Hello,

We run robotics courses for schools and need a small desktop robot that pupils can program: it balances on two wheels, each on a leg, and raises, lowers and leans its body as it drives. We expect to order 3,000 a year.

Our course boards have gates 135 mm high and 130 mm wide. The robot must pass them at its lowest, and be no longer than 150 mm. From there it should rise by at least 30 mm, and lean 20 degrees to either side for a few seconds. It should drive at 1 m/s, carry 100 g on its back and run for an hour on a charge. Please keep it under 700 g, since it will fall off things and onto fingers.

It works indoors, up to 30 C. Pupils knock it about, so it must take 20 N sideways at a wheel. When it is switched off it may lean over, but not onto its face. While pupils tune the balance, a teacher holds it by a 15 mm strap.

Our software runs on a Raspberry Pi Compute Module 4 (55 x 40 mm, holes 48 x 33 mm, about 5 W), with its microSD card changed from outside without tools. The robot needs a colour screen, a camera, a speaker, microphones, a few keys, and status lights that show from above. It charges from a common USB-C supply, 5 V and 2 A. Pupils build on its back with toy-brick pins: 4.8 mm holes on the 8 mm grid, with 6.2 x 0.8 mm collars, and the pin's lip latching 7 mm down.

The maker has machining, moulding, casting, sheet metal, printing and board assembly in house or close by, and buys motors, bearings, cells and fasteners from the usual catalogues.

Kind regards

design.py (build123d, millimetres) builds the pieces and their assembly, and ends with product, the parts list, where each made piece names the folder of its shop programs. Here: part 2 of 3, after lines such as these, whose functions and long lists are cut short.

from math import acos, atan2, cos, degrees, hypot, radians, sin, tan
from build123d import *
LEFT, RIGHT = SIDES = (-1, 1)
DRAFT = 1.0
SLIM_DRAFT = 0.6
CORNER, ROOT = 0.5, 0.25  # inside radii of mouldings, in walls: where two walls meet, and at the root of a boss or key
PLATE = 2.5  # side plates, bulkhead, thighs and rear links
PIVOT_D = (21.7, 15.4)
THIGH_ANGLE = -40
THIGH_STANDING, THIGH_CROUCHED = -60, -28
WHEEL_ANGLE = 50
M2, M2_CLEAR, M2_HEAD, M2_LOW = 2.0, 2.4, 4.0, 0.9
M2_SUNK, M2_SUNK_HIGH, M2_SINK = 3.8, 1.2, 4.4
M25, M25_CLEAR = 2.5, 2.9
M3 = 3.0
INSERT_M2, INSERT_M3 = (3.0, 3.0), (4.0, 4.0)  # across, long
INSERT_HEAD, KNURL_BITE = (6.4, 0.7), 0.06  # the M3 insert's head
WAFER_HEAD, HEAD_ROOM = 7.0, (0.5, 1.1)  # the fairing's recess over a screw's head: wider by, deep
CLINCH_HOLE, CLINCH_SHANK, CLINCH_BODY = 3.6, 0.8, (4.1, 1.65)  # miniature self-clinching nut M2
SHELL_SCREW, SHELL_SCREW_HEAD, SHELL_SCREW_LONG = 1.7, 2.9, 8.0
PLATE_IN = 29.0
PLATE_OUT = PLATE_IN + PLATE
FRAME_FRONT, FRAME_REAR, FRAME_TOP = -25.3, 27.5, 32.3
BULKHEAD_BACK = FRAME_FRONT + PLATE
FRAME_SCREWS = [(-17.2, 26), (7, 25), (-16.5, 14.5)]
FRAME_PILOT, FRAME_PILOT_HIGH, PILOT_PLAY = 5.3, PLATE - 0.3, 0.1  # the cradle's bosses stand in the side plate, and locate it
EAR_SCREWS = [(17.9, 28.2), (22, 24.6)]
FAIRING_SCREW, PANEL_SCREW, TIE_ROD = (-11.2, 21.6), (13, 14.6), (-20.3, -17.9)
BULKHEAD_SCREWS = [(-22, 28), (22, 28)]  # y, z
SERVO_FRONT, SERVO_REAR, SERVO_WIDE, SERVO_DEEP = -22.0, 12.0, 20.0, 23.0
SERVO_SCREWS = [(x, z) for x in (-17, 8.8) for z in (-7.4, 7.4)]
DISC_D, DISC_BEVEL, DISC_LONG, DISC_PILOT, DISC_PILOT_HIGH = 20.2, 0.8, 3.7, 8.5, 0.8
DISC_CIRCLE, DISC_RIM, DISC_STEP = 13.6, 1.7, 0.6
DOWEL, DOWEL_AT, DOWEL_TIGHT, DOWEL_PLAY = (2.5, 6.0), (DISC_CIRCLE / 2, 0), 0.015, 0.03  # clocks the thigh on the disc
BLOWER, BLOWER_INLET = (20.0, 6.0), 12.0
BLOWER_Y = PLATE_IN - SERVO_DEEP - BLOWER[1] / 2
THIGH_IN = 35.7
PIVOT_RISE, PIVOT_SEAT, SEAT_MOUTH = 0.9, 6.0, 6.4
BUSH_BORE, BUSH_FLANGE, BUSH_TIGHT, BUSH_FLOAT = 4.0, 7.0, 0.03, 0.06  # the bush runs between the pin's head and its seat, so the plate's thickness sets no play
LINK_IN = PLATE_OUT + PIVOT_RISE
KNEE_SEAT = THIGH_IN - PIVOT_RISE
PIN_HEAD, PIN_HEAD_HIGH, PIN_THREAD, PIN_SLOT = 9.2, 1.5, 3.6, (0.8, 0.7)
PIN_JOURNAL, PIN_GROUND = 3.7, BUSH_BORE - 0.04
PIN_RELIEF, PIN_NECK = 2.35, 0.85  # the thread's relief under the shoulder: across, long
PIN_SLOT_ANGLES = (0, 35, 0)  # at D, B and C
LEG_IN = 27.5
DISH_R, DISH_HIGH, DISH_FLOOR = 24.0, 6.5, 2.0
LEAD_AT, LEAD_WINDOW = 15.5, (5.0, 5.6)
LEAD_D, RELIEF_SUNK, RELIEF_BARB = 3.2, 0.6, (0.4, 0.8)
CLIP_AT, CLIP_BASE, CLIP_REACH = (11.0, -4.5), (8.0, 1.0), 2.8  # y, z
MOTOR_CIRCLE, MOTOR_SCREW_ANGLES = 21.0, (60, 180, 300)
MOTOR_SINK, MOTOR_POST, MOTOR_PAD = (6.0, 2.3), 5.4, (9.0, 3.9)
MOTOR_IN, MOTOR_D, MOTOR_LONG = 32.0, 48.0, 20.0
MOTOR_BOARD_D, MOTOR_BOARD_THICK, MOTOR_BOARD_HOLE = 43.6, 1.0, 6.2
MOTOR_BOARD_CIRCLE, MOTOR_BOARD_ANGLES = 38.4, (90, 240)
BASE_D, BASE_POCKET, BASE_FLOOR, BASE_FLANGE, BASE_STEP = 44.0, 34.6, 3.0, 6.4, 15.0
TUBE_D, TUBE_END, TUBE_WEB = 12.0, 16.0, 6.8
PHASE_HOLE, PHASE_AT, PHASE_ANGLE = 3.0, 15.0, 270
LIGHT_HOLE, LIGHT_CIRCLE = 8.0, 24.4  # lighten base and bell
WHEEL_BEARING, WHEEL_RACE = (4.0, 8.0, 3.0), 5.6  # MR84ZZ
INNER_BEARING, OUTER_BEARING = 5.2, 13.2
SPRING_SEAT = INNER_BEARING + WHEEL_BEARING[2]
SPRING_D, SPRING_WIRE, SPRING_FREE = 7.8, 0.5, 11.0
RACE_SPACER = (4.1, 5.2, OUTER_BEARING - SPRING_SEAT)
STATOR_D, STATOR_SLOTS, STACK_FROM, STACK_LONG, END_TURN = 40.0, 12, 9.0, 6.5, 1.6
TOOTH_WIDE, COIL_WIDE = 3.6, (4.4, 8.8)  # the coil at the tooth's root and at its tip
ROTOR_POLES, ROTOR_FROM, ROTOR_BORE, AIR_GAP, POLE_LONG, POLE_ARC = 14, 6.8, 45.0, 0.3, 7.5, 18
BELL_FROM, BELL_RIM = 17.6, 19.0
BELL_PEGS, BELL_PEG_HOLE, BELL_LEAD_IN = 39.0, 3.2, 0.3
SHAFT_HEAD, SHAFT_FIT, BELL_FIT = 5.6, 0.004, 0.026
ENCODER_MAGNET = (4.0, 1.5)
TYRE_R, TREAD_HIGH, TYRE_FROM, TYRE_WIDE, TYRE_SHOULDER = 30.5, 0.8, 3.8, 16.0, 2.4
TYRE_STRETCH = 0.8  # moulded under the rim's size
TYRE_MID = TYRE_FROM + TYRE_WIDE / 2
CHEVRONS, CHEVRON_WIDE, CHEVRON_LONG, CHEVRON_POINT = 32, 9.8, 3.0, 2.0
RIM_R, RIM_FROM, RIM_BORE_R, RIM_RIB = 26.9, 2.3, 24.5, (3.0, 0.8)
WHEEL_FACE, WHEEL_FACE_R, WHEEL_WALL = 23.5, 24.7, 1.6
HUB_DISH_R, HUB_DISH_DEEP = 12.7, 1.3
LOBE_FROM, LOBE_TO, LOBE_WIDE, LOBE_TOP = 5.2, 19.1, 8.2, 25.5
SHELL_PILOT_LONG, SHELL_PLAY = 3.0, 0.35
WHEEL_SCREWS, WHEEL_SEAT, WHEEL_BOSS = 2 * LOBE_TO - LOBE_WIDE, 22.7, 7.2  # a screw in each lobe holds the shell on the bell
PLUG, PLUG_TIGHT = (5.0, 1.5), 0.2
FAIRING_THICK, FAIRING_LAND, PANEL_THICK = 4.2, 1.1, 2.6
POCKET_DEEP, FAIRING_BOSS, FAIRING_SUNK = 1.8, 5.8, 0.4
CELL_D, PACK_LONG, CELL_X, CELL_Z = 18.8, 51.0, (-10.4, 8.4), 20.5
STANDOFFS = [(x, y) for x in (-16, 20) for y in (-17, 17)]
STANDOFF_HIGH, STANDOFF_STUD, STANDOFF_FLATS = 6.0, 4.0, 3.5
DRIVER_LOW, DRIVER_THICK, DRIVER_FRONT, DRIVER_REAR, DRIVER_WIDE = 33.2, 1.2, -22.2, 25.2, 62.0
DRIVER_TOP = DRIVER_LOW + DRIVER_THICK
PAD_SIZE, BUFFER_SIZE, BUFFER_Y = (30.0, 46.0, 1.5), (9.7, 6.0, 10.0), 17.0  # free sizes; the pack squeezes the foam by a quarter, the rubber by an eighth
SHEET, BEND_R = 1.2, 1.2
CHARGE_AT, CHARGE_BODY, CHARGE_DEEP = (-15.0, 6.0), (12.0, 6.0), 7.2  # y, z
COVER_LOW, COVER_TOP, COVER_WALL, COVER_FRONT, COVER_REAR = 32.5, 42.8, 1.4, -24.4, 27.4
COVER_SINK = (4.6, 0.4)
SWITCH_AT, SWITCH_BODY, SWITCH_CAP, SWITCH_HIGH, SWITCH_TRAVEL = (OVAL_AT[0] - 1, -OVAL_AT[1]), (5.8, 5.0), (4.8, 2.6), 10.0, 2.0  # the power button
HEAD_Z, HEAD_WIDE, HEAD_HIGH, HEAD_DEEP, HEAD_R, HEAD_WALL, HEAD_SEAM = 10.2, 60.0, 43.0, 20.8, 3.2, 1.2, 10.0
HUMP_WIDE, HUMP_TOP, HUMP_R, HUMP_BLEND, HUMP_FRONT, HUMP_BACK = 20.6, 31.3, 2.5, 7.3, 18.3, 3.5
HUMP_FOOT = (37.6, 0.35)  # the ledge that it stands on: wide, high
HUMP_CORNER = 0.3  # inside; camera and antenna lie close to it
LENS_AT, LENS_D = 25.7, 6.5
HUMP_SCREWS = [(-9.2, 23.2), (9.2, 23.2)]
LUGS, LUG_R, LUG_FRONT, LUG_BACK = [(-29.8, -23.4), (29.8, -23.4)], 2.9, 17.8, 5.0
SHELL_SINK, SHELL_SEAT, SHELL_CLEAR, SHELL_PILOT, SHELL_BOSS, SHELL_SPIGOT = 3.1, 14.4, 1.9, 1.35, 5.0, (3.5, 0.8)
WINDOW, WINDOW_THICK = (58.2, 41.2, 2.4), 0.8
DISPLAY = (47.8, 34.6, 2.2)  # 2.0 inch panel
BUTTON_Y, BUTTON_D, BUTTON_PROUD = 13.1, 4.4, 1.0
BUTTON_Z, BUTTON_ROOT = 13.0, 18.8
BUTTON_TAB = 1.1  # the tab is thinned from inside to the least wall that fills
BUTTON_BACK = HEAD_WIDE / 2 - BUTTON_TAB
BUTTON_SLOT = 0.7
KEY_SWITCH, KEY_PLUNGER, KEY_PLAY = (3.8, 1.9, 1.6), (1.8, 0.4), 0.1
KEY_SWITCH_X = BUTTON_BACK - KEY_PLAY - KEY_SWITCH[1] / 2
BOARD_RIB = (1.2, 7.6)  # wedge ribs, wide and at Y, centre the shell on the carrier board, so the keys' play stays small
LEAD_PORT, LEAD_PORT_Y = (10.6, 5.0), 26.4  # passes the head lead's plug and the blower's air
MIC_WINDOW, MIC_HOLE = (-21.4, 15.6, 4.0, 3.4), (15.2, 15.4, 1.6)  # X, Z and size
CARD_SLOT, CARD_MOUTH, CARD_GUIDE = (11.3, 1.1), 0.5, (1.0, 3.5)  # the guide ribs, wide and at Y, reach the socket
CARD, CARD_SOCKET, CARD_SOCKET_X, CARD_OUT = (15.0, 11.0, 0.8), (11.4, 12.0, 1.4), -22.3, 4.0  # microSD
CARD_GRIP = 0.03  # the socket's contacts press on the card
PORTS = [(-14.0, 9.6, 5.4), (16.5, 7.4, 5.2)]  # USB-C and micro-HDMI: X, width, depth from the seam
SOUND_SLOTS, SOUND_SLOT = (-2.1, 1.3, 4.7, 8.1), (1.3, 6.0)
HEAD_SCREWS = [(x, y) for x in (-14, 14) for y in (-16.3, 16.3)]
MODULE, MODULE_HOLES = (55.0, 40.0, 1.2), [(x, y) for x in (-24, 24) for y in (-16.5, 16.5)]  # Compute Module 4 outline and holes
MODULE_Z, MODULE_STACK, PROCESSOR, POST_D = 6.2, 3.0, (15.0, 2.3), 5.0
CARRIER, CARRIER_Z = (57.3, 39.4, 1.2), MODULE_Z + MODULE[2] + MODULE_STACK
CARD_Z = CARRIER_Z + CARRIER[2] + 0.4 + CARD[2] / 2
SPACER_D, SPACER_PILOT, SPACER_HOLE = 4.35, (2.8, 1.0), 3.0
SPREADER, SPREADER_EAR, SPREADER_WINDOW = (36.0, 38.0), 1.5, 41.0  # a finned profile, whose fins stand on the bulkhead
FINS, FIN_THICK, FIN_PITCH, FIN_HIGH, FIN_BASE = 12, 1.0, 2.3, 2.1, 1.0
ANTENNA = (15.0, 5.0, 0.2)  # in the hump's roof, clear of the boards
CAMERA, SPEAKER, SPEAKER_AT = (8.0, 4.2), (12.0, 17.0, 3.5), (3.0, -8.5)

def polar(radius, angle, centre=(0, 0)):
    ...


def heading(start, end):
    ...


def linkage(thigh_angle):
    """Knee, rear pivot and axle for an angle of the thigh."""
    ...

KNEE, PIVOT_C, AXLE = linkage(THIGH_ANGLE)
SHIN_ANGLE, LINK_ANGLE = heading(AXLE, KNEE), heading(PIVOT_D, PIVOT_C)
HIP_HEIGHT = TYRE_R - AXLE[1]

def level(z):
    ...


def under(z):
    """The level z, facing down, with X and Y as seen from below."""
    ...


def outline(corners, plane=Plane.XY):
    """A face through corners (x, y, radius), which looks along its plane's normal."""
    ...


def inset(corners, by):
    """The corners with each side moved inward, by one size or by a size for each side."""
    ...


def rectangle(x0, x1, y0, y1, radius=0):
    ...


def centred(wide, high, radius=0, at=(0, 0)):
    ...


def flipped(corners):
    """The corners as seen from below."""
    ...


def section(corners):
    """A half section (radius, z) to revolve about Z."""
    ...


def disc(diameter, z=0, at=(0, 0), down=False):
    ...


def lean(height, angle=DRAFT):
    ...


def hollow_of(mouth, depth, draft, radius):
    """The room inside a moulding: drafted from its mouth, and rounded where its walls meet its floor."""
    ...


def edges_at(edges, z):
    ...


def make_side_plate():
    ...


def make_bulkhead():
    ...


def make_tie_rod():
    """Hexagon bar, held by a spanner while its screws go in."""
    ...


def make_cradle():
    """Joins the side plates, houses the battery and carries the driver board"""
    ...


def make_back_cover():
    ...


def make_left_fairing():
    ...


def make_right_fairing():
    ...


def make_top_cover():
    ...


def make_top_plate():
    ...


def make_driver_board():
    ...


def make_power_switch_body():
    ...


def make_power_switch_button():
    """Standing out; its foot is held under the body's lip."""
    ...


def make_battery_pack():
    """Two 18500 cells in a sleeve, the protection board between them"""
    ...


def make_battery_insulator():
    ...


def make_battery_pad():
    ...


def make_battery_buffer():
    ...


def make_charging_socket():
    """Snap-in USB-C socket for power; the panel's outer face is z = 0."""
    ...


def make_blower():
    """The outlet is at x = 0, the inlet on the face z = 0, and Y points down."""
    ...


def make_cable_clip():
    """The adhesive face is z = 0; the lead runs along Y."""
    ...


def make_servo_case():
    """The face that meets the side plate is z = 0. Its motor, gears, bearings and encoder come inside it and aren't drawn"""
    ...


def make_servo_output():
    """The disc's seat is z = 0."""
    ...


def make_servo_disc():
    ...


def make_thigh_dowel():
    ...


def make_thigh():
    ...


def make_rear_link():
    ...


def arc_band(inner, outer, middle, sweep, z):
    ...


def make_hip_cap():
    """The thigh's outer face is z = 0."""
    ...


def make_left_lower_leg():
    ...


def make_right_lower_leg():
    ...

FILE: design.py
def make_strain_relief():
    """Moulded on the wheel lead, 30 behind its plug, and pushed into the window until its barb passes the dish's floor. The leg's inner face is z = 0."""
    (wide, high), (barb, long) = LEAD_WINDOW, RELIEF_BARB
    with BuildPart() as relief:
        extrude(outline(centred(wide + 0.2, high + 0.2, 0.6), level(RELIEF_SUNK)), DISH_FLOOR - RELIEF_SUNK)
        extrude(outline(centred(wide + 2 * barb, high + 2 * barb, 0.9), level(DISH_FLOOR)), long, taper=35)
        Hole(LEAD_D / 2)
    return relief.part


def make_pivot_pin():
    """The shoulder is z = 0. It is ground with the relief, the journal and the head's underside; the thread takes a dry locking patch."""
    top, shank, journal = PIN_JOURNAL + PIN_HEAD_HIGH, M3 / 2, PIN_GROUND / 2
    with BuildPart() as pin:
        revolve(section([(0, -PIN_THREAD), (shank - 0.3, -PIN_THREAD), (shank, 0.3 - PIN_THREAD), (shank, -PIN_NECK), (PIN_RELIEF / 2, -PIN_NECK), (PIN_RELIEF / 2, 0), (journal, 0), (journal, PIN_JOURNAL),
                         (PIN_HEAD / 2, PIN_JOURNAL), (PIN_HEAD / 2, top - 0.2), (PIN_HEAD / 2 - 0.2, top), (0, top)]), Axis.Z)
        extrude(outline(centred(PIN_HEAD + 1, PIN_SLOT[0]), under(top)), PIN_SLOT[1], mode=Mode.SUBTRACT)
    return pin.part


def bush_profile():
    """From the outer end down the outside to the flange's face."""
    r, low, top = (PIVOT_SEAT + BUSH_TIGHT) / 2, BUSH_FLOAT / 2, PIN_JOURNAL - BUSH_FLOAT / 2
    return [(r - 0.1, top), (r, top - 0.35), (r, PIVOT_RISE), (BUSH_FLANGE / 2, PIVOT_RISE), (BUSH_FLANGE / 2, low)]


def make_link_bush():
    """The pin's seat is z = 0. Greased as it is fitted."""
    profile, bore = bush_profile(), BUSH_BORE / 2
    low, top = profile[-1][1], profile[0][1]
    with BuildPart() as bush:
        revolve(section([*profile, (bore, low), (bore, top - 0.2), (bore + 0.2, top)]), Axis.Z)
    return bush.part


def ring(bore, outside, width):
    with BuildPart() as plain:
        extrude(disc(outside), width)
        Hole(bore / 2)
    return plain.part


# Hub motor and wheel


def base_profile():
    """From the pocket round the outside to the tube's end, and down the bore."""
    r, seat, web, tube, end = BASE_D / 2, WHEEL_BEARING[1] / 2 + 0.012, TUBE_WEB / 2, TUBE_D / 2 - 0.015, MOTOR_BOARD_THICK
    outside = [(BASE_POCKET / 2, BASE_FLOOR), (BASE_POCKET / 2, end), (r - 0.3, end), (r, end + 0.3), (r, BASE_FLANGE), (BASE_STEP / 2, BASE_FLANGE), (BASE_STEP / 2, STACK_FROM), (tube, STACK_FROM),
               (tube, TUBE_END - 0.4), (tube - 0.4, TUBE_END)]
    return outside, [(seat + 0.3, TUBE_END), (seat, TUBE_END - 0.3), (seat, INNER_BEARING), (web, INNER_BEARING), (web, BASE_FLOOR)]


def make_motor_base():
    outside, bore = base_profile()
    with BuildPart() as base:
        revolve(section(outside + bore), Axis.Z)
        with Locations(*[polar(MOTOR_CIRCLE / 2, angle) for angle in MOTOR_SCREW_ANGLES]):
            Hole(M25 / 2)
        with Locations(*[polar(MOTOR_BOARD_CIRCLE / 2, angle) for angle in MOTOR_BOARD_ANGLES]):
            Hole(M2 / 2)
        with Locations(polar(PHASE_AT, PHASE_ANGLE)):
            Hole(PHASE_HOLE / 2)
        with PolarLocations(LIGHT_CIRCLE / 2, 3):
            Hole(LIGHT_HOLE / 2)
    return base.part


def make_motor_stator():
    """Twelve wound teeth on a laminated yoke."""
    r = STATOR_D / 2
    with BuildPart() as stator:
        with BuildSketch(level(STACK_FROM)):
            Circle(r)
            Circle(r - 1.4, mode=Mode.SUBTRACT)
            with PolarLocations(r, STATOR_SLOTS, 180 / STATOR_SLOTS):
                Rectangle(4, 1.8, mode=Mode.SUBTRACT)
            with PolarLocations(r - 6.5, STATOR_SLOTS):
                Rectangle(11, TOOTH_WIDE)
            Circle(TUBE_D / 2 + 2.6)
            Circle(TUBE_D / 2, mode=Mode.SUBTRACT)
        extrude(amount=STACK_LONG)
        middle = (0, STACK_FROM + STACK_LONG / 2)
        coil = Solid.make_loft([outline(centred(wide, STACK_LONG + 2 * END_TURN, 1.7, middle), Plane.YZ.offset(x)).outer_wire() for x, wide in zip((TUBE_D / 2 + 3.2, r - 1.9), COIL_WIDE)], ruled=True)
        with PolarLocations(0, STATOR_SLOTS):
            add(coil)
    return stator.part


def make_motor_rotor():
    """A steel ring lined with fourteen magnets."""
    with BuildPart() as rotor:
        extrude(disc(MOTOR_D, ROTOR_FROM), BELL_RIM - ROTOR_FROM)
        Hole(ROTOR_BORE / 2)
        for k in range(ROTOR_POLES):
            extrude(arc_band(STATOR_D / 2 + AIR_GAP, ROTOR_BORE / 2 + 0.1, k * 360 / ROTOR_POLES, POLE_ARC, STACK_FROM - (POLE_LONG - STACK_LONG) / 2), POLE_LONG)
    return rotor.part


def bell_profile():
    r, bore, spigot, hub = MOTOR_D / 2, (WHEEL_BEARING[0] - BELL_FIT) / 2, ROTOR_BORE / 2 - 0.015, OUTER_BEARING + WHEEL_BEARING[2]
    return [(bore, hub + BELL_LEAD_IN), (bore + BELL_LEAD_IN, hub), (WHEEL_RACE / 2, hub), (WHEEL_RACE / 2 + BELL_FROM - hub, BELL_FROM), (spigot - 0.3, BELL_FROM), (spigot, BELL_FROM + 0.3),
            (spigot, BELL_RIM), (r, BELL_RIM), (r, MOTOR_LONG - 0.4), (r - 0.4, MOTOR_LONG), (bore, MOTOR_LONG)]


def make_rotor_bell():
    with BuildPart() as bell:
        revolve(section(bell_profile()), Axis.Z)
        with PolarLocations(BELL_PEGS / 2, 4, 45):
            Hole(BELL_PEG_HOLE / 2)
        with PolarLocations(LIGHT_CIRCLE / 2, 4, 45):
            Hole(LIGHT_HOLE / 2)
        with PolarLocations(WHEEL_SCREWS / 2, 4):
            Hole(M2 / 2)
    return bell.part


def shaft_profile():
    r = WHEEL_BEARING[0] / 2
    return [(SHAFT_HEAD / 2, BASE_FLOOR), (SHAFT_HEAD / 2, INNER_BEARING), (r + SHAFT_FIT / 2, INNER_BEARING), (r + SHAFT_FIT / 2, MOTOR_LONG - 0.5), (r - 0.3, MOTOR_LONG)]


def make_motor_shaft():
    with BuildPart() as shaft:
        revolve(section([(0, BASE_FLOOR), *shaft_profile(), (0, MOTOR_LONG)]), Axis.Z)
        with Locations(under(BASE_FLOOR)):
            Hole(ENCODER_MAGNET[0] / 2 + 0.05, ENCODER_MAGNET[1])
    return shaft.part


def make_wheel_bearing_inner():
    return ring(WHEEL_BEARING[0], WHEEL_RACE, WHEEL_BEARING[2])


def make_wheel_bearing_outer():
    with BuildPart() as outer:
        add(ring(WHEEL_RACE + 0.06, *WHEEL_BEARING[1:]))
        with Locations(under(0), level(WHEEL_BEARING[2])):
            Hole(TUBE_WEB / 2, 0.2)
    return outer.part


def make_preload_spring():
    """The room that the coils take when fitted; it presses the bearings' outer rings apart."""
    return ring(SPRING_D - 2 * SPRING_WIRE, SPRING_D, OUTER_BEARING - SPRING_SEAT)


def make_race_spacer():
    return ring(*RACE_SPACER)


def make_phase_sleeve():
    return ring(PHASE_HOLE - 1, PHASE_HOLE + 0.2, BASE_FLANGE - BASE_FLOOR + 0.6)


def make_encoder_magnet():
    with BuildPart() as magnet:
        extrude(disc(ENCODER_MAGNET[0]), ENCODER_MAGNET[1])
    return magnet.part


def make_motor_board():
    with BuildPart() as board:
        extrude(disc(MOTOR_BOARD_D), MOTOR_BOARD_THICK)
        with Locations(*[polar(MOTOR_CIRCLE / 2, angle) for angle in MOTOR_SCREW_ANGLES]):
            Hole(MOTOR_BOARD_HOLE / 2)
        with Locations(*[polar(MOTOR_BOARD_CIRCLE / 2, angle) for angle in MOTOR_BOARD_ANGLES]):
            Hole(1.1)
    return board.part


def rim_profile():
    """The tyre's seat with its rib, from the inner edge outward."""
    (wide, high), edge = RIM_RIB, RIM_R - lean(TYRE_WIDE / 2, SLIM_DRAFT)
    return [(edge, TYRE_FROM), (RIM_R, TYRE_MID - wide / 2), (RIM_R + high, TYRE_MID - 0.6), (RIM_R + high, TYRE_MID + 0.6), (RIM_R, TYRE_MID + wide / 2), (edge, TYRE_FROM + TYRE_WIDE)]


def make_wheel_shell():
    grip, ceiling, floor = (MOTOR_D + SHELL_PLAY) / 2, WHEEL_FACE - WHEEL_WALL, WHEEL_FACE - HUB_DISH_DEEP
    lobe = rectangle(LOBE_FROM, LOBE_TO, -LOBE_WIDE / 2, LOBE_WIDE / 2, LOBE_WIDE / 2)
    with BuildPart() as boss:
        extrude(outline(lobe, level(floor - 0.5)), LOBE_TOP - floor + 0.5, taper=4)
        fillet(boss.edges().group_by(Axis.Z)[-1], 0.4)
    with BuildPart() as hollow:
        extrude(outline(inset(lobe, WHEEL_WALL), level(floor - WHEEL_WALL)), LOBE_TOP - floor, taper=4)
    with BuildPart() as shell:
        revolve(section([(RIM_BORE_R, RIM_FROM), (RIM_R - 1.3, RIM_FROM), *rim_profile(), (WHEEL_FACE_R, WHEEL_FACE, 1), (HUB_DISH_R, WHEEL_FACE), (HUB_DISH_R - 1.2, floor), (0, floor),
                         (0, floor - WHEEL_WALL), (HUB_DISH_R - 0.5, floor - WHEEL_WALL), (HUB_DISH_R + 0.7, ceiling), (grip - 2, ceiling), (grip - 1.2, MOTOR_LONG), (grip, MOTOR_LONG),
                         (grip, MOTOR_LONG - SHELL_PILOT_LONG), (grip + 0.1, MOTOR_LONG - SHELL_PILOT_LONG - 1)]), Axis.Z)
        with PolarLocations(0, 4):
            add(boss.part)
            add(hollow.part, mode=Mode.SUBTRACT)
        for k in range(4):  # the pegs centre the shell, and line the screws' holes up
            extrude(disc(BELL_PEG_HOLE - 0.1, ceiling, polar(BELL_PEGS / 2, 45 + 90 * k), down=True), ceiling - BELL_FROM - 0.2, taper=DRAFT)
            at = polar(WHEEL_SCREWS / 2, 90 * k)
            extrude(disc(WHEEL_BOSS, LOBE_TOP - WHEEL_WALL, at, down=True), LOBE_TOP - WHEEL_WALL - MOTOR_LONG, taper=DRAFT)
            for across, deep in ((PLUG[0], PLUG[1]), (M2_HEAD + 0.3, LOBE_TOP - WHEEL_SEAT)):
                extrude(disc(across, LOBE_TOP, at, down=True), deep, taper=SLIM_DRAFT, mode=Mode.SUBTRACT)
            extrude(disc(M2_CLEAR, WHEEL_SEAT, at, down=True), WHEEL_SEAT - MOTOR_LONG, taper=-SLIM_DRAFT, mode=Mode.SUBTRACT)
    return shell.part


def make_screw_plug():
    with BuildPart() as plug:
        extrude(disc(PLUG[0] + PLUG_TIGHT), PLUG[1])
    return plug.part


def make_tyre():
    """As moulded, before it is stretched over the rim."""
    crown, half = TYRE_R - TREAD_HIGH, CHEVRON_WIDE / 2
    arms = [(-CHEVRON_POINT / 2, -half), (CHEVRON_POINT / 2, 0), (-CHEVRON_POINT / 2, half)]
    chevron = [(y - CHEVRON_LONG / 2, TYRE_MID + z) for y, z in arms] + [(y + CHEVRON_LONG / 2, TYRE_MID + z) for y, z in arms[::-1]]
    with BuildPart() as lug:
        extrude(outline(chevron, Plane.YZ.offset(crown - 0.4)), TREAD_HIGH + 0.6, taper=8)
        extrude(disc(2 * TYRE_R), WHEEL_FACE, mode=Mode.INTERSECT)
    with BuildPart() as tyre:
        seat = [(r - TYRE_STRETCH, z) for r, z in rim_profile()]
        revolve(section([*seat, (crown, TYRE_FROM + TYRE_WIDE, TYRE_SHOULDER), (crown, TYRE_FROM, TYRE_SHOULDER)]), Axis.Z)
        with PolarLocations(0, CHEVRONS):
            add(lug.part)
    return tyre.part


# Head


def head_outline():
    return centred(HEAD_WIDE, HEAD_HIGH, HEAD_R)


def hump_outline():
    """Runs out just inside the top wall, so that the blend meets it."""
    half, top = HUMP_WIDE / 2, HEAD_HIGH / 2 - 0.15
    right = [(half + HUMP_BLEND + 1, top - 0.6, 0), (half + HUMP_BLEND + 1, top, 0), (half, top, HUMP_BLEND), (half, HUMP_TOP, HUMP_R)]
    return right + [(-x, y, r) for x, y, r in right[::-1]]


def hump_room():
    half = HUMP_WIDE / 2 - HEAD_WALL - 0.1
    return [(-half, HEAD_HIGH / 2 - 3, 0), (half, HEAD_HIGH / 2 - 3, 0), (half, HUMP_TOP - HEAD_WALL, 1.4), (-half, HUMP_TOP - HEAD_WALL, 1.4)]


def lug_outline(x, y):
    hand = 1 if x > 0 else -1
    return [(x + hand * LUG_R, y - LUG_R, LUG_R), (x + hand * LUG_R, y + 1.6, LUG_R), (x - hand * 0.3, y + 6, 0), (x - hand * 4.4, y + 2.6, 0), (x - hand * LUG_R, y + 1.2, 1), (x - hand * LUG_R, y - LUG_R, LUG_R)]


def button_slot(y):
    """The slot round a key, in y and z: open to the seam, and rounded at the tab's root."""
    inner, outer, end = BUTTON_D / 2 + 0.1, BUTTON_D / 2 + 0.1 + BUTTON_SLOT, BUTTON_SLOT / 2 - 0.02
    half = [(inner + 0.1, HEAD_SEAM - 1, 0), (inner + 0.1, HEAD_SEAM + 1.1, 0), (outer, BUTTON_Z - 0.9, 2.5), (outer, BUTTON_ROOT, end), (inner, BUTTON_ROOT, end), (inner, BUTTON_Z - inner, inner - 0.1)]
    return [(y + u, z, r) for u, z, r in half] + [(y - u, z, r) for u, z, r in half[::-1]]


def card_mouth():
    """On the head's right wall, facing out."""
    wall = Plane((CARD_MOUTH - HEAD_WIDE / 2, 0, CARD_Z), x_dir=(0, 1, 0), z_dir=(-1, 0, 0))
    return outline(centred(*CARD_SLOT, 0.2), wall)


def head_notches():
    """Openings that run into the seam: outline, plane and depth."""
    floor = Plane.XZ.offset(HEAD_HIGH / 2 - 2)
    notch = lambda at, wide, deep: [(at - wide / 2 - 0.4, HEAD_SEAM - 0.5, 0), (at + wide / 2 + 0.4, HEAD_SEAM - 0.5, 0), (at + wide / 2, HEAD_SEAM + deep, 0.5), (at - wide / 2, HEAD_SEAM + deep, 0.5)]
    return [*[(notch(*port), floor, 3) for port in PORTS], *[(notch(x, *SOUND_SLOT), floor, 3) for x in SOUND_SLOTS]]


def shell_room():
    """The hollow of the head shell, with a recess behind each key."""
    depth, reach = HEAD_DEEP - WINDOW_THICK - HEAD_WALL - HEAD_SEAM, BUTTON_D / 2 + BUTTON_SLOT + 0.4
    with BuildPart() as room:
        add(hollow_of(outline(inset(head_outline(), HEAD_WALL), level(HEAD_SEAM)), depth, SLIM_DRAFT, CORNER * HEAD_WALL))
        for y in (-BUTTON_Y, BUTTON_Y):
            add(hollow_of(outline(centred(2 * BUTTON_BACK, 2 * reach, 0.5, (0, y)), level(HEAD_SEAM)), depth, SLIM_DRAFT, ROOT * HEAD_WALL))
    return room.part

def make_head_shell():
    ledge = HEAD_DEEP - WINDOW_THICK
    wall, room = HEAD_WIDE / 2 - HEAD_WALL, shell_room()
    with BuildPart() as shell:
        extrude(outline(head_outline(), level(HEAD_SEAM)), HEAD_DEEP - HEAD_SEAM, taper=SLIM_DRAFT)
        extrude(outline(hump_outline(), level(HEAD_SEAM)), HUMP_FRONT - HEAD_SEAM, taper=SLIM_DRAFT)
        wide, high = HUMP_FOOT  # runs on to the seam, so that it draws
        extrude(outline(centred(wide, 2 * high + 0.2, 0.2, (0, HEAD_HIGH / 2 - 0.1)), level(HEAD_SEAM)), HUMP_FRONT - HEAD_SEAM, taper=SLIM_DRAFT)
        for at in LUGS:
            extrude(outline(lug_outline(*at), level(HEAD_SEAM)), LUG_FRONT - HEAD_SEAM, taper=SLIM_DRAFT)
        add(room, mode=Mode.SUBTRACT)
        add(hollow_of(outline(hump_room(), level(HEAD_SEAM)), HUMP_FRONT - HEAD_WALL - HEAD_SEAM, SLIM_DRAFT, HUMP_CORNER), mode=Mode.SUBTRACT)
        for at in HUMP_SCREWS:
            extrude(disc(SHELL_BOSS, HUMP_FRONT - HEAD_WALL, at, down=True), HUMP_FRONT - HEAD_WALL - HEAD_SEAM, taper=SLIM_DRAFT)
        extrude(outline(centred(WINDOW[0] + 0.2, WINDOW[1] + 0.2, WINDOW[2] + 0.1), level(ledge)), WINDOW_THICK, mode=Mode.SUBTRACT)
        extrude(outline(centred(DISPLAY[0] + 0.6, DISPLAY[1] + 0.6, 0.5), under(ledge)), HEAD_WALL, mode=Mode.SUBTRACT)
        extrude(disc(LENS_D + 0.1, HUMP_FRONT, (0, LENS_AT), down=True), HEAD_WALL, mode=Mode.SUBTRACT)
        for at in HUMP_SCREWS + LUGS:
            extrude(disc(SHELL_SINK, SHELL_SEAT, at), HUMP_FRONT - SHELL_SEAT, taper=-SLIM_DRAFT, mode=Mode.SUBTRACT)
            extrude(disc(SHELL_CLEAR, SHELL_SEAT, at, down=True), SHELL_SEAT - HEAD_SEAM, taper=-SLIM_DRAFT, mode=Mode.SUBTRACT)
        for at in LUGS:
            extrude(disc(SHELL_SPIGOT[0] + 0.4, HEAD_SEAM, at), SHELL_SPIGOT[1] + 0.2, mode=Mode.SUBTRACT)
        for hand in SIDES:
            face = HEAD_WIDE / 2 - BUTTON_TAB / 3
            for y in (-BUTTON_Y, BUTTON_Y):
                extrude(outline(button_slot(y), Plane.YZ.offset(hand * (wall - HEAD_WALL / 2))), hand * 2 * HEAD_WALL, mode=Mode.SUBTRACT)
            with BuildSketch(Plane.YZ.offset(hand * face)):
                with Locations((-BUTTON_Y, BUTTON_Z), (BUTTON_Y, BUTTON_Z)):
                    Circle(BUTTON_D / 2)
            extrude(amount=hand * (HEAD_WIDE / 2 + BUTTON_PROUD - face), taper=6)
            wedge = [(wall + 0.2, HEAD_SEAM), (wall, HEAD_SEAM), (CARRIER[0] / 2 + 0.02, CARRIER_Z + CARRIER[2]), (CARRIER[0] / 2 - 0.1, ledge - HEAD_WALL), (wall + 0.2, ledge - HEAD_WALL)]
            for up in SIDES:
                extrude(outline([(hand * x, z) for x, z in wedge], Plane.XZ.offset(up * BOARD_RIB[1])), BOARD_RIB[0] / 2, both=True)
        for up in SIDES:
            guide = rectangle(-wall - 0.2, CARD_SOCKET_X - CARD_SOCKET[0] / 2 - 0.1, up * CARD_GUIDE[1] - CARD_GUIDE[0] / 2, up * CARD_GUIDE[1] + CARD_GUIDE[0] / 2)
            extrude(outline(guide, level(CARD_Z + CARD_SLOT[1] / 2)), ledge - HEAD_WALL - CARD_Z - CARD_SLOT[1] / 2, taper=-SLIM_DRAFT)
        extrude(card_mouth(), -HEAD_WALL, mode=Mode.SUBTRACT)
        extrude(card_mouth(), CARD_MOUTH, taper=-45, mode=Mode.SUBTRACT)
        roof = Plane.XZ.offset(HEAD_WALL + 0.3 - HEAD_HIGH / 2)
        with BuildSketch(roof):
            with Locations(MIC_WINDOW[:2]):
                RectangleRounded(*MIC_WINDOW[2:], 0.3)
            with Locations(MIC_HOLE[:2]):
                Circle(MIC_HOLE[2] / 2)
        extrude(amount=-3, mode=Mode.SUBTRACT)
        for corners, plane, depth in head_notches():
            extrude(outline(corners, plane), depth, mode=Mode.SUBTRACT)
    return shell.part


def fins_span():
    return (FINS - 1) * FIN_PITCH + FIN_THICK


def make_head_back():
    seam = under(HEAD_SEAM)
    with BuildPart() as back:
        extrude(outline(head_outline(), seam), HEAD_SEAM, taper=SLIM_DRAFT)
        extrude(outline(flipped(hump_outline()), seam), HEAD_SEAM - HUMP_BACK, taper=SLIM_DRAFT)
        for at in LUGS:
            extrude(outline(flipped(lug_outline(*at)), seam), HEAD_SEAM - LUG_BACK, taper=SLIM_DRAFT)
        for hand in SIDES:  # the lugs pass inside the fairings
            flank = [(PLATE_OUT + 1.5, HEAD_SEAM - 0.2), (PLATE_OUT - 0.1, HEAD_SEAM - 1.6), (PLATE_OUT - 0.2, 0), (PLATE_OUT + 1.5, 0)]
            extrude(outline([(hand * x, z) for x, z in flank], Plane.XZ), HEAD_HIGH, both=True, mode=Mode.SUBTRACT)
        add(hollow_of(outline(inset(head_outline(), HEAD_WALL), seam), HEAD_SEAM - HEAD_WALL, SLIM_DRAFT, CORNER * HEAD_WALL), mode=Mode.SUBTRACT)
        add(hollow_of(outline(flipped(hump_room()), seam), HEAD_SEAM - HUMP_BACK - HEAD_WALL, SLIM_DRAFT, HUMP_CORNER), mode=Mode.SUBTRACT)
        for at in HUMP_SCREWS:
            extrude(disc(SHELL_BOSS, HUMP_BACK + HEAD_WALL, at), HEAD_SEAM - HUMP_BACK - HEAD_WALL, taper=SLIM_DRAFT)
        for at in MODULE_HOLES:
            extrude(disc(POST_D, MODULE_Z, at, down=True), MODULE_Z - HEAD_WALL, taper=-DRAFT)
            fillet(edges_at(back.edges(Select.LAST), HEAD_WALL), ROOT * HEAD_WALL)
            extrude(disc(INSERT_M2[0], MODULE_Z, at, down=True), INSERT_M2[1] + 1.5, taper=DRAFT, mode=Mode.SUBTRACT)
        for at in LUGS:
            extrude(disc(SHELL_SPIGOT[0], HEAD_SEAM, at), SHELL_SPIGOT[1], taper=3)
        for at in HUMP_SCREWS + LUGS:
            extrude(disc(SHELL_PILOT, SHELL_SEAT - SHELL_SCREW_LONG - 0.5, at), SHELL_SCREW_LONG, mode=Mode.SUBTRACT)
        with Locations(*HEAD_SCREWS):
            Hole(M2_CLEAR / 2)
        extrude(outline(centred(*LEAD_PORT, 0.8, (0, LEAD_PORT_Y)), level(HUMP_BACK)), HEAD_WALL, mode=Mode.SUBTRACT)
        extrude(outline(centred(SPREADER_WINDOW, fins_span() + 0.3, 1)), HEAD_WALL, mode=Mode.SUBTRACT)  # the air leaves at both ends of the fins
    return back.part


def make_window():
    with BuildPart() as window:
        extrude(outline(centred(*WINDOW)), WINDOW_THICK)
    return window.part


def make_display():
    with BuildPart() as display:
        extrude(outline(centred(*DISPLAY[:2], 0.3)), DISPLAY[2])
    return display.part


def make_camera():
    """The shoulder that lies against the hump's wall is z = 0."""
    with BuildPart() as camera:
        extrude(outline(centred(CAMERA[0], CAMERA[0], 0.4), under(0)), CAMERA[1])
        extrude(disc(LENS_D), HEAD_WALL)
        extrude(disc(2.6, HEAD_WALL, down=True), 0.3, taper=45, mode=Mode.SUBTRACT)
    return camera.part


def make_speaker():
    with BuildPart() as speaker:
        extrude(outline(centred(*SPEAKER[:2], 1.5)), SPEAKER[2])
        extrude(outline(centred(SPEAKER[0] - 3, SPEAKER[1] - 3, 2)), 0.3, mode=Mode.SUBTRACT)
    return speaker.part


def make_carrier_board():
    with BuildPart() as board:
        extrude(outline(centred(*CARRIER[:2], 2.5)), CARRIER[2])
        with Locations(*MODULE_HOLES):
            Hole(SPACER_HOLE / 2)
    return board.part


def card_outline():
    return rectangle(-CARD_SOCKET[0] / 2 - CARD_OUT, CARD[0] - CARD_SOCKET[0] / 2 - CARD_OUT, -CARD[1] / 2, CARD[1] / 2, 0.6)


def make_card_socket():
    with BuildPart() as socket:
        extrude(outline(centred(*CARD_SOCKET[:2])), CARD_SOCKET[2])
        extrude(outline(card_outline(), level(0.4)), CARD[2] - CARD_GRIP, mode=Mode.SUBTRACT)
        mouth = Plane((0.5 - CARD_SOCKET[0] / 2, 0, 0.4 + (CARD[2] - CARD_GRIP) / 2), x_dir=(0, 1, 0), z_dir=(-1, 0, 0))
        extrude(outline(centred(CARD[1], CARD[2] - CARD_GRIP), mouth), 0.5, taper=-22, mode=Mode.SUBTRACT)
    return socket.part


def make_key_switch():
    """Its plunger points along Y, and is drawn standing out"""
    (wide, deep, high), (across, proud) = KEY_SWITCH, KEY_PLUNGER
    with BuildPart() as switch:
        extrude(outline(rectangle(-wide / 2, wide / 2, -deep / 2, deep / 2 - proud)), high)
        extrude(outline(centred(across, high - 0.6, 0.3, (0, high / 2)), Plane.XZ.offset(-deep / 2)), proud)
    return switch.part


def make_memory_card():
    with BuildPart() as card:
        extrude(outline(card_outline(), level(0.4)), CARD[2])
    return card.part


def make_compute_module():
    """Its parts face the heat spreader, toward -Z."""
    with BuildPart() as module:
        extrude(outline(centred(*MODULE[:2], 3)), MODULE[2])
        with Locations(*MODULE_HOLES):
            Hole(1.25)
        for chip, high in ((centred(PROCESSOR[0], PROCESSOR[0], 0.5), PROCESSOR[1]), (centred(10, 14.5, 0, (14.5, 0)), 1.0), (centred(11, 12, 0.5, (-16, 4)), 1.6), (centred(6, 6, 0, (-14, -11)), 0.9)):
            extrude(outline(chip, under(0)), high)
    return module.part


def spreader_section():
    """In Y and Z; the fins' tips are z = 0, and the ears lie on the head back's wall."""
    edge, end, ear, top = fins_span() / 2, SPREADER[1] / 2, HEAD_WALL + SPREADER_EAR, FIN_HIGH + FIN_BASE
    half = [(edge, 0, 0.3), (edge, HEAD_WALL, 0.1), (end, HEAD_WALL, 0.3), (end, ear, 0.3), (edge + 0.7, ear, 0.3), (edge, top, 0.3)]
    gaps = [k * FIN_PITCH + FIN_THICK - edge for k in range(FINS - 1)]
    combed = [corner for y in gaps for corner in ((y, 0, 0.3), (y, FIN_HIGH, 0.4), (y + FIN_PITCH - FIN_THICK, FIN_HIGH, 0.4), (y + FIN_PITCH - FIN_THICK, 0, 0.3))]
    return combed + half + [(-y, z, r) for y, z, r in half[::-1]]


def make_heat_spreader():
    with BuildPart() as spreader:
        extrude(outline(spreader_section(), Plane.YZ), SPREADER[0] / 2, both=True)
        with Locations(*HEAD_SCREWS):
            Hole(M2_CLEAR / 2)
    return spreader.part


def make_thermal_pad():
    """As squeezed, by a fifth."""
    with BuildPart() as pad:
        extrude(outline(centred(PROCESSOR[0], PROCESSOR[0])), MODULE_Z - PROCESSOR[1] - FIN_HIGH - FIN_BASE)
    return pad.part


def make_module_spacer():
    """Its pilot stands in a plated hole of the carrier board."""
    with BuildPart() as spacer:
        extrude(disc(SPACER_D), MODULE_STACK)
        extrude(disc(SPACER_PILOT[0], MODULE_STACK), SPACER_PILOT[1])
        Hole(2.2 / 2)
    return spacer.part


def make_antenna():
    with BuildPart() as antenna:
        extrude(outline(centred(*ANTENNA[:2], 0.5)), ANTENNA[2])
    return antenna.part


# Fasteners: the bearing face is z = 0 (a countersunk head's top), the shank points to -Z


def screw(diameter, length, head):
    """head: its half section from the shank outward and up to the axis."""
    r, top = diameter / 2, head[-1][1]
    with BuildPart() as fastener:
        revolve(section([(0, -length), (r * 0.76, -length), (r, r * 0.24 - length), *head]), Axis.Z)
        wing, deep = diameter * 0.55, diameter * 0.45
        for plane in (Plane.XZ, Plane.YZ):
            extrude(outline([(-wing, top + 0.01), (-wing * 0.3, top - deep), (wing * 0.3, top - deep), (wing, top + 0.01)], plane), diameter / 8, both=True, mode=Mode.SUBTRACT)
    return fastener.part


def make_low_head_screw(length=5):
    return screw(M2, length, [(M2 / 2, 0), (M2_HEAD / 2, 0), (M2_HEAD / 2, M2_LOW, 0.4), (0, M2_LOW)])


def make_countersunk_screw(length=5):
    return screw(M2, length, [(M2 / 2, -M2_SUNK_HIGH), (M2_SUNK / 2, (M2_SUNK - M2_SINK) / 2), (M2_SUNK / 2, 0), (0, 0)])


def make_pan_screw(length):
    return screw(M25, length, [(M25 / 2, 0), (2.5, 0), (2.5, 0.9), (1.45, 2.1, 1), (0, 2.1)])


def make_disc_screw():
    return screw(M25, 5, [(M25 / 2, 0), (3, 0), (3, 1.2, 0.5), (0, 1.2)])


def make_frame_screw():
    return screw(M2, 3, [(M2 / 2, 0), (WAFER_HEAD / 2, 0), (WAFER_HEAD / 2, M2_LOW, 0.4), (0, M2_LOW)])


def make_shell_screw():
    return screw(SHELL_SCREW, SHELL_SCREW_LONG, [(SHELL_SCREW / 2, 0), (SHELL_SCREW_HEAD / 2, 0), (SHELL_SCREW_HEAD / 2, 1.2, 0.5), (0, 1.2)])


def make_insert(thread, size):
    with BuildPart() as insert:
        extrude(disc(size[0], down=True), size[1])
        Hole(thread / 2)
    return insert.part


def make_pivot_insert():
    """The pin's shoulder and the bush's flange both bear on its head."""
    with BuildPart() as insert:
        extrude(disc(INSERT_M3[0], down=True), INSERT_M3[1])
        extrude(disc(INSERT_HEAD[0], down=True), INSERT_HEAD[1])
        Hole(M3 / 2)
    return insert.part


def make_clinch_nut():
    with BuildPart() as nut:
        extrude(disc(CLINCH_HOLE + KNURL_BITE, down=True), CLINCH_SHANK)
        extrude(disc(CLINCH_BODY[0]), CLINCH_BODY[1])
        Hole(M2 / 2)
    return nut.part


def make_standoff():
    with BuildPart() as standoff:
        with BuildSketch():
            RegularPolygon(STANDOFF_FLATS / 2, 6, major_radius=False)
        extrude(amount=STANDOFF_HIGH)
        extrude(disc(M2, down=True), STANDOFF_STUD)
        with Locations((0, 0, STANDOFF_HIGH)):
            Hole(M2 / 2, 4.5)
    return standoff.part


# Places


def body(x=0, y=0, z=0):
    return Location((x, y, HIP_HEIGHT + z))


def outward(side, at, out, angle=0):
    """At a point of the side view, Z outward, X at the angle."""
    return Plane((at[0], side * out, HIP_HEIGHT + at[1]), x_dir=(cos(radians(angle)), 0, sin(radians(angle))), z_dir=(0, side, 0)).location


def within(side, at, out):
    """On an inner face, Z toward the middle."""
    return outward(-side, at, -out)


def flat(side, at, out, angle=0):
    """A plate that serves both sides lies the same way round on each."""
    return outward(LEFT, at, out if side == LEFT else -out - PLATE, angle)


def head(x=0, y=0, z=0):
    return Plane((FRAME_FRONT - z, -x, HIP_HEIGHT + HEAD_Z + y), x_dir=(0, -1, 0), z_dir=(-1, 0, 0)).location


def rearward(x, y, z):
    return Plane((x, y, HIP_HEIGHT + z), x_dir=(0, 1, 0), z_dir=(1, 0, 0)).location


def motor(side, z=0):
    return outward(side, AXLE, MOTOR_IN + z, SHIN_ANGLE)


def wheel(side, z=0):
    return outward(side, AXLE, MOTOR_IN + z, WHEEL_ANGLE)


def from_inside(radius, angle, z):
    """On the motor, with the screw's shank pointing outward."""
    return Location((*polar(radius, angle), z), (180, 0, 0))


PIVOTS = [(PIVOT_D, PLATE_OUT), (KNEE, KNEE_SEAT), (PIVOT_C, PLATE_OUT)]

if __name__ == "__main__":
    side_plate, servo_case, servo_output, servo_disc = make_side_plate(), make_servo_case(), make_servo_output(), make_servo_disc()
    thigh, rear_link, hip_cap, pivot_pin, link_bush = make_thigh(), make_rear_link(), make_hip_cap(), make_pivot_pin(), make_link_bush()
    dowel, plug, wheel_inner, wheel_outer = make_thigh_dowel(), make_screw_plug(), make_wheel_bearing_inner(), make_wheel_bearing_outer()
    motor_base, stator, rotor, bell, shaft = make_motor_base(), make_motor_stator(), make_motor_rotor(), make_rotor_bell(), make_motor_shaft()
    spring, magnet, motor_board, wheel_shell, tyre = make_preload_spring(), make_encoder_magnet(), make_motor_board(), make_wheel_shell(), make_tyre()
    low_screw, sunk_screw, motor_screw, shell_screw, disc_screw = make_low_head_screw(), make_countersunk_screw(), make_pan_screw(8), make_shell_screw(), make_disc_screw()
    fairing_screw, rod_screw, carrier_screw = make_countersunk_screw(6), make_countersunk_screw(10), make_low_head_screw(8)
    small_insert, pivot_insert, standoff, spacer, buffer = make_insert(M2, INSERT_M2), make_pivot_insert(), make_standoff(), make_module_spacer(), make_battery_buffer()
    insulator, sleeve, carrier_face = make_battery_insulator(), make_phase_sleeve(), CARRIER_Z + CARRIER[2]
    race_spacer, relief, clip, clinch_nut, frame_screw = make_race_spacer(), make_strain_relief(), make_cable_clip(), make_clinch_nut(), make_frame_screw()
    key_switch, wheel_screws = make_key_switch(), [polar(WHEEL_SCREWS / 2, 90 * k) for k in range(4)]
    disc_seat, glass = THIGH_IN - DISC_LONG, HEAD_DEEP - WINDOW_THICK
    sunk = PLATE_OUT - FAIRING_SUNK
    assembly = Compound(children=[
        body() * make_cradle(),  # Cradle-1
        *[flat(s, (0, 0), PLATE_IN) * side_plate for s in SIDES],  # Side plate
        head(0, -HEAD_Z, -PLATE) * make_bulkhead(),  # Bulkhead-1
        outward(LEFT, TIE_ROD, 0) * make_tie_rod(),  # Tie rod-1
        body() * make_back_cover(),  # Back cover-1
        rearward(FRAME_REAR, *CHARGE_AT) * make_charging_socket(),  # Charging socket-1
        body(0, 0, CELL_Z) * make_battery_pack(),  # Battery pack-1
        *[outward(s, (sum(CELL_X) / 2, CELL_Z), PACK_LONG / 2) * insulator for s in SIDES],  # Battery insulator
        body(-3.5, 0, SERVO_WIDE / 2) * make_battery_pad(),  # Battery pad-1
        *[body(FRAME_REAR - SHEET - BUFFER_SIZE[0] / 2, s * BUFFER_Y, CELL_Z - BUFFER_SIZE[2] / 2) * buffer for s in SIDES],  # Battery buffer
        body(0, 0, DRIVER_LOW) * make_driver_board(),  # Driver board-1
        body(*SWITCH_AT, DRIVER_TOP) * make_power_switch_body(),  # Power switch body-1
        body(*SWITCH_AT, DRIVER_TOP) * make_power_switch_button(),  # Power switch button-1
        *[body(*at, DRIVER_TOP) * standoff for at in STANDOFFS],  # Standoff
        body() * make_top_cover(),  # Top cover-1
        body() * make_top_plate(),  # Top plate-1
        outward(LEFT, (0, 0), PLATE_OUT) * make_left_fairing(),  # Left fairing-1
        outward(RIGHT, (0, 0), PLATE_OUT) * make_right_fairing(),  # Right fairing-1
        head() * make_head_back(),  # Head back-1
        head() * make_head_shell(),  # Head shell-1
        head(0, 0, glass) * make_window(),  # Window-1
        head(0, 0, glass - DISPLAY[2]) * make_display(),  # Display-1
        head(0, LENS_AT, HUMP_FRONT - HEAD_WALL) * make_camera(),  # Camera-1
        head(*SPEAKER_AT, glass - DISPLAY[2] - SPEAKER[2]) * make_speaker(),  # Speaker-1
        head(0, 0, CARRIER_Z) * make_carrier_board(),  # Carrier board-1
        head(CARD_SOCKET_X, 0, carrier_face) * make_card_socket(),  # Card socket-1
        head(CARD_SOCKET_X, 0, carrier_face) * make_memory_card(),  # Memory card-1
        *[head(hand * KEY_SWITCH_X, up * BUTTON_Y, carrier_face) * Rot(0, 0, -90 * hand) * key_switch for hand in SIDES for up in SIDES],  # Key switch
        head(0, 0, MODULE_Z) * make_compute_module(),  # Compute module-1
        *[head(*at, MODULE_Z + MODULE[2]) * spacer for at in MODULE_HOLES],  # Module spacer
        head() * make_heat_spreader(),  # Heat spreader-1
        head(0, 0, FIN_HIGH + FIN_BASE) * make_thermal_pad(),  # Thermal pad-1
        head(0, HUMP_TOP - HEAD_WALL, HEAD_SEAM) * Rot(90 - SLIM_DRAFT, 0, 0) * Pos(0, -ANTENNA[1] / 2) * make_antenna(),  # Antenna-1
        *[outward(s, (0, 0), PLATE_IN) * servo_case for s in SIDES],  # Hip servo case
        outward(RIGHT, (BULKHEAD_BACK, 0), BLOWER_Y - BLOWER[1] / 2) * make_blower(),  # Blower-1
        *[rearward(SERVO_REAR, s * CLIP_AT[0], CLIP_AT[1]) * clip for s in SIDES],  # Cable clip
        *[outward(s, (0, 0), disc_seat, THIGH_ANGLE) * servo_output for s in SIDES],  # Hip servo output
        *[outward(s, (0, 0), disc_seat, THIGH_ANGLE) * servo_disc for s in SIDES],  # Servo disc
        *[outward(s, polar(DOWEL_AT[0], THIGH_ANGLE), THIGH_IN + PLATE - DOWEL[1]) * dowel for s in SIDES],  # Thigh dowel
        *[flat(s, (0, 0), THIGH_IN, THIGH_ANGLE) * thigh for s in SIDES],  # Thigh
        *[outward(s, (0, 0), THIGH_IN + PLATE) * hip_cap for s in SIDES],  # Hip cap
        *[flat(s, PIVOT_D, LINK_IN, LINK_ANGLE) * rear_link for s in SIDES],  # Rear link
        outward(LEFT, AXLE, LEG_IN, SHIN_ANGLE) * make_left_lower_leg(),  # Left lower leg-1
        outward(RIGHT, AXLE, LEG_IN, SHIN_ANGLE) * make_right_lower_leg(),  # Right lower leg-1
        *[outward(s, at, seat, angle) * pivot_pin for s in SIDES for (at, seat), angle in zip(PIVOTS, PIN_SLOT_ANGLES)],  # Pivot pin
        *[outward(s, at, seat) * link_bush for s in SIDES for at, seat in PIVOTS],  # Link bush
        *[outward(s, at, seat) * pivot_insert for s in SIDES for at, seat in PIVOTS[1:]],  # Pivot insert
        *[motor(s, LEG_IN - MOTOR_IN) * Location((LEAD_AT, 0)) * relief for s in SIDES],  # Strain relief
        *[motor(s) * motor_base for s in SIDES],  # Motor base
        *[motor(s) * stator for s in SIDES],  # Motor stator
        *[motor(s) * motor_board for s in SIDES],  # Motor board
        *[motor(s, BASE_FLOOR) * Location(polar(PHASE_AT, PHASE_ANGLE)) * sleeve for s in SIDES],  # Phase sleeve
        *[motor(s, SPRING_SEAT) * spring for s in SIDES],  # Preload spring
        *[motor(s, z) * wheel_outer for s in SIDES for z in (INNER_BEARING, OUTER_BEARING)],  # Wheel bearing outer ring
        *[wheel(s, z) * wheel_inner for s in SIDES for z in (INNER_BEARING, OUTER_BEARING)],  # Wheel bearing inner ring
        *[wheel(s, SPRING_SEAT) * race_spacer for s in SIDES],  # Race spacer
        *[wheel(s) * shaft for s in SIDES],  # Motor shaft
        *[wheel(s, BASE_FLOOR) * magnet for s in SIDES],  # Encoder magnet
        *[wheel(s) * rotor for s in SIDES],  # Motor rotor
        *[wheel(s) * bell for s in SIDES],  # Rotor bell
        *[wheel(s) * wheel_shell for s in SIDES],  # Wheel shell
        *[wheel(s, LOBE_TOP - PLUG[1]) * Location(at) * plug for s in SIDES for at in wheel_screws],  # Screw plug
        *[outward(LEFT, AXLE, -s * (MOTOR_IN + TYRE_MID) - TYRE_MID) * tyre for s in SIDES],  # Tyre
        *[outward(s, at, PLATE_IN + FRAME_PILOT_HIGH) * small_insert for s in SIDES for at in FRAME_SCREWS],  # Cradle insert
        *[body(*at, DRIVER_LOW) * small_insert for at in STANDOFFS],  # Cradle insert
        *[head(y, z - HEAD_Z, -PLATE) * small_insert for y, z in BULKHEAD_SCREWS],  # Cradle insert
        *[head(*at, MODULE_Z) * small_insert for at in MODULE_HOLES],  # Head insert
        *[within(s, at, PLATE_IN - SHEET) * clinch_nut for s in SIDES for at in EAR_SCREWS],  # Clinch nut
        *[outward(s, at, PLATE_OUT) * frame_screw for s in SIDES for at in FRAME_SCREWS],  # Frame screw
        *[outward(s, at, PLATE_OUT) * low_screw for s in SIDES for at in SERVO_SCREWS],  # Servo screw
        *[outward(s, at, PLATE_OUT) * low_screw for s in SIDES for at in EAR_SCREWS],  # Back cover screw
        *[head(y, z - HEAD_Z) * sunk_screw for y, z in BULKHEAD_SCREWS],  # Bulkhead screw
        *[head(*at, HEAD_WALL + SPREADER_EAR) * low_screw for at in HEAD_SCREWS],  # Head screw
        *[head(*at, carrier_face) * carrier_screw for at in MODULE_HOLES],  # Carrier screw
        *[head(*at, SHELL_SEAT) * shell_screw for at in HUMP_SCREWS + LUGS],  # Shell screw
        *[body(*at, COVER_TOP - COVER_SINK[1]) * low_screw for at in STANDOFFS],  # Top cover screw
        *[outward(s, FAIRING_SCREW, sunk + FAIRING_THICK) * fairing_screw for s in SIDES],  # Fairing screw
        *[outward(s, PANEL_SCREW, sunk + PANEL_THICK) * sunk_screw for s in SIDES],  # Panel screw
        *[outward(s, TIE_ROD, sunk + FAIRING_THICK) * rod_screw for s in SIDES],  # Tie rod screw
        *[outward(s, (0, 0), THIGH_IN + DISC_PILOT_HIGH) * disc_screw for s in SIDES],  # Disc screw
        *[outward(s, polar(DISC_CIRCLE / 2, THIGH_ANGLE + 45 + 90 * k), THIGH_IN + PLATE) * low_screw for s in SIDES for k in range(4)],  # Thigh screw
        *[motor(s) * from_inside(MOTOR_CIRCLE / 2, a, LEG_IN + MOTOR_SINK[1] - MOTOR_IN) * motor_screw for s in SIDES for a in MOTOR_SCREW_ANGLES],  # Motor screw
        *[motor(s) * from_inside(MOTOR_BOARD_CIRCLE / 2, a, 0) * low_screw for s in SIDES for a in MOTOR_BOARD_ANGLES],  # Motor board screw
        *[wheel(s, WHEEL_SEAT) * Location(at) * low_screw for s in SIDES for at in wheel_screws],  # Wheel screw
    ])

    def thread(male, d, start, end):
        pitch = {SHELL_SCREW: -0.64, M2: 0.4, M25: 0.45, M3: 0.5}[d]
        return {"male": male, "d": d, "pitch": pitch, "from": list(start), "to": list(end)}

    def bought_screw(name, d, length, start=0, finish="blackened steel"):
        return {"bought": name, "material": "steel", "finish": finish, "threads": [thread(True, d, (0, 0, -start), (0, 0, -length))]}

    def bought_nut(name, d, material, start, end):
        return {"bought": name, "material": material, "finish": material, "threads": [thread(False, d, (0, 0, start), (0, 0, end))]}

    def made(folder, material, finish, **more):
        return {"folder": folder, "material": material, "finish": finish, **more}

    def copies(name, first, last=None):
        return [f"{name}-{k}" for k in range(first, (last or first) + 1)]

    def of(side, name, each=1):
        """The copies of a piece on one side."""
        first = 1 if side == LEFT else each + 1
        return copies(name, first, first + each - 1)

    def put(what, way=None, travel=20):
        return {"put": what, "from": list(way), "travel": travel} if way else {"put": what}

    def spot(at, side=0, out=0):
        return [at[0], side * out, HIP_HEIGHT + at[1]]

    def point(place):
        return list(place.position)

    WORD = {LEFT: "left", RIGHT: "right"}
    UP, DOWN, FORE, AFT, ACROSS = [0, 0, 1], [0, 0, -1], [-1, 0, 0], [1, 0, 0], [0, 1, 0]
    WHITE, BLACK, SMOKE = "#dcdbe4 plastic", "black anodised aluminium", "#4a4852 clear"
    LOW_SCREW = bought_screw("low-head cross-recess screw M2 x 5, with locking patch", M2, 5)
    SUNK_SCREW = bought_screw("countersunk cross-recess screw M2 x 5, ISO 7046, with locking patch", M2, 5, M2_SUNK_HIGH, "nickel")
    SERVO = "serial bus servo 34 x 20 x 23, metal gears and case, 12-bit magnetic encoder, 6 V, 0.44 N m"
    MOTOR = "frameless outer-rotor brushless motor 48 x 12, 12 slots, 14 poles, N35H magnets, 95 turns a tooth, 8.4 V, 0.13 N m"
    WHEEL_BALLS, POWER_SWITCH = "ball bearing MR84ZZ 4 x 8 x 3", "self-locking push switch 5.8 x 5.8 x 10, surface-mount, round cap, 30 V 0.1 A"

    def leg_bodies(s):
        (_, pin_b, pin_c), (bush_d, bush_b, bush_c) = of(s, "Pivot pin", 3), of(s, "Link bush", 3)
        each = lambda *names: [copy for name in names for copy in of(s, name)]
        return {
            f"{WORD[s]} thigh": [*each("Thigh", "Hip servo output", "Servo disc", "Thigh dowel", "Disc screw", "Hip cap"), *of(s, "Thigh screw", 4), bush_b],
            f"{WORD[s]} rear link": [*each("Rear link"), bush_d, bush_c],
            f"{WORD[s]} lower leg": [f"{WORD[s].title()} lower leg-1", pin_b, pin_c, *of(s, "Pivot insert", 2),
                                     *each("Motor base", "Motor stator", "Motor board", "Phase sleeve", "Preload spring", "Strain relief"),
                                     *of(s, "Wheel bearing outer ring", 2), *of(s, "Motor screw", 3), *of(s, "Motor board screw", 2)],
            f"{WORD[s]} wheel": [*each("Wheel shell", "Tyre", "Motor rotor", "Rotor bell", "Motor shaft", "Race spacer", "Encoder magnet"), *of(s, "Wheel bearing inner ring", 2),
                                 *of(s, "Wheel screw", 4), *of(s, "Screw plug", 4)]}

    def leg_joints(s):
        side, hinge = WORD[s], lambda name, on, moves, at, **more: {"name": name, "type": "hinge", "on": on, "moves": moves, "at": at, "axis": ACROSS, **more}
        ends = [linkage(angle) for angle in (THIGH_CROUCHED, THIGH_STANDING)]
        hip = [THIGH_ANGLE - THIGH_CROUCHED, THIGH_ANGLE - THIGH_STANDING]
        return [hinge(f"{side} hip", "frame", f"{side} thigh", spot((0, 0), s, THIGH_IN), range=hip),
                hinge(f"{side} knee", f"{side} thigh", f"{side} lower leg", spot(KNEE, s, THIGH_IN), range=sorted(round(SHIN_ANGLE - heading(w, b) - turn, 1) + (1 if turn < 0 else -1) for (b, c, w), turn in zip(ends, hip))),
                hinge(f"{side} body pivot", "frame", f"{side} rear link", spot(PIVOT_D, s, LINK_IN), range=[round(LINK_ANGLE - heading(PIVOT_D, c), 1) + (-1 if turn < 0 else 1) for (b, c, w), turn in zip(ends, hip)]),
                hinge(f"{side} wheel", f"{side} lower leg", f"{side} wheel", spot(AXLE, s, MOTOR_IN + TYRE_MID))]

    def leg_joins(s):
        one = lambda name: of(s, name)[0]
        bush_d, bush_b, bush_c = of(s, "Link bush", 3)
        leg = f"{WORD[s].title()} lower leg-1"
        return [[bush_b, one("Thigh"), "press"], [bush_d, one("Rear link"), "press"], [bush_c, one("Rear link"), "press"], [one("Hip cap"), one("Thigh"), "press"], [one("Hip cap"), one("Servo disc"), "snap"],
                [one("Thigh dowel"), one("Servo disc"), "press"], [one("Cable clip"), one("Hip servo case"), "glue"], [one("Strain relief"), leg, "press"],
                *[[insert, leg, "press"] for insert in of(s, "Pivot insert", 2)],  # heat-set
                [one("Motor stator"), one("Motor base"), "glue"], [one("Phase sleeve"), one("Motor base"), "press"], [of(s, "Wheel bearing outer ring", 2)[0], one("Motor base"), "glue"],
                *[[inner, one("Motor shaft"), "press"] for inner in of(s, "Wheel bearing inner ring", 2)],
                [one("Motor shaft"), one("Rotor bell"), "press"], [one("Motor rotor"), one("Rotor bell"), "glue"], [one("Encoder magnet"), one("Motor shaft"), "glue"],
                *[[plug, one("Wheel shell"), "press"] for plug in of(s, "Screw plug", 4)],
                [one("Tyre"), one("Wheel shell"), "press"]]  # stretched over the rib

    def side_steps(s):
        out, inward, name = [0, s, 0], [0, -s, 0], f"{WORD[s]} side"
        return [{"group": name, "steps": [put(of(s, "Side plate")), put(of(s, "Hip servo case") + of(s, "Hip servo output"), inward),
                                          put(of(s, "Servo screw", 4), out), put(of(s, "Cable clip"), AFT)]},
                put([f"@{name}"], out, 40), put(of(s, "Frame screw", 3), out)]
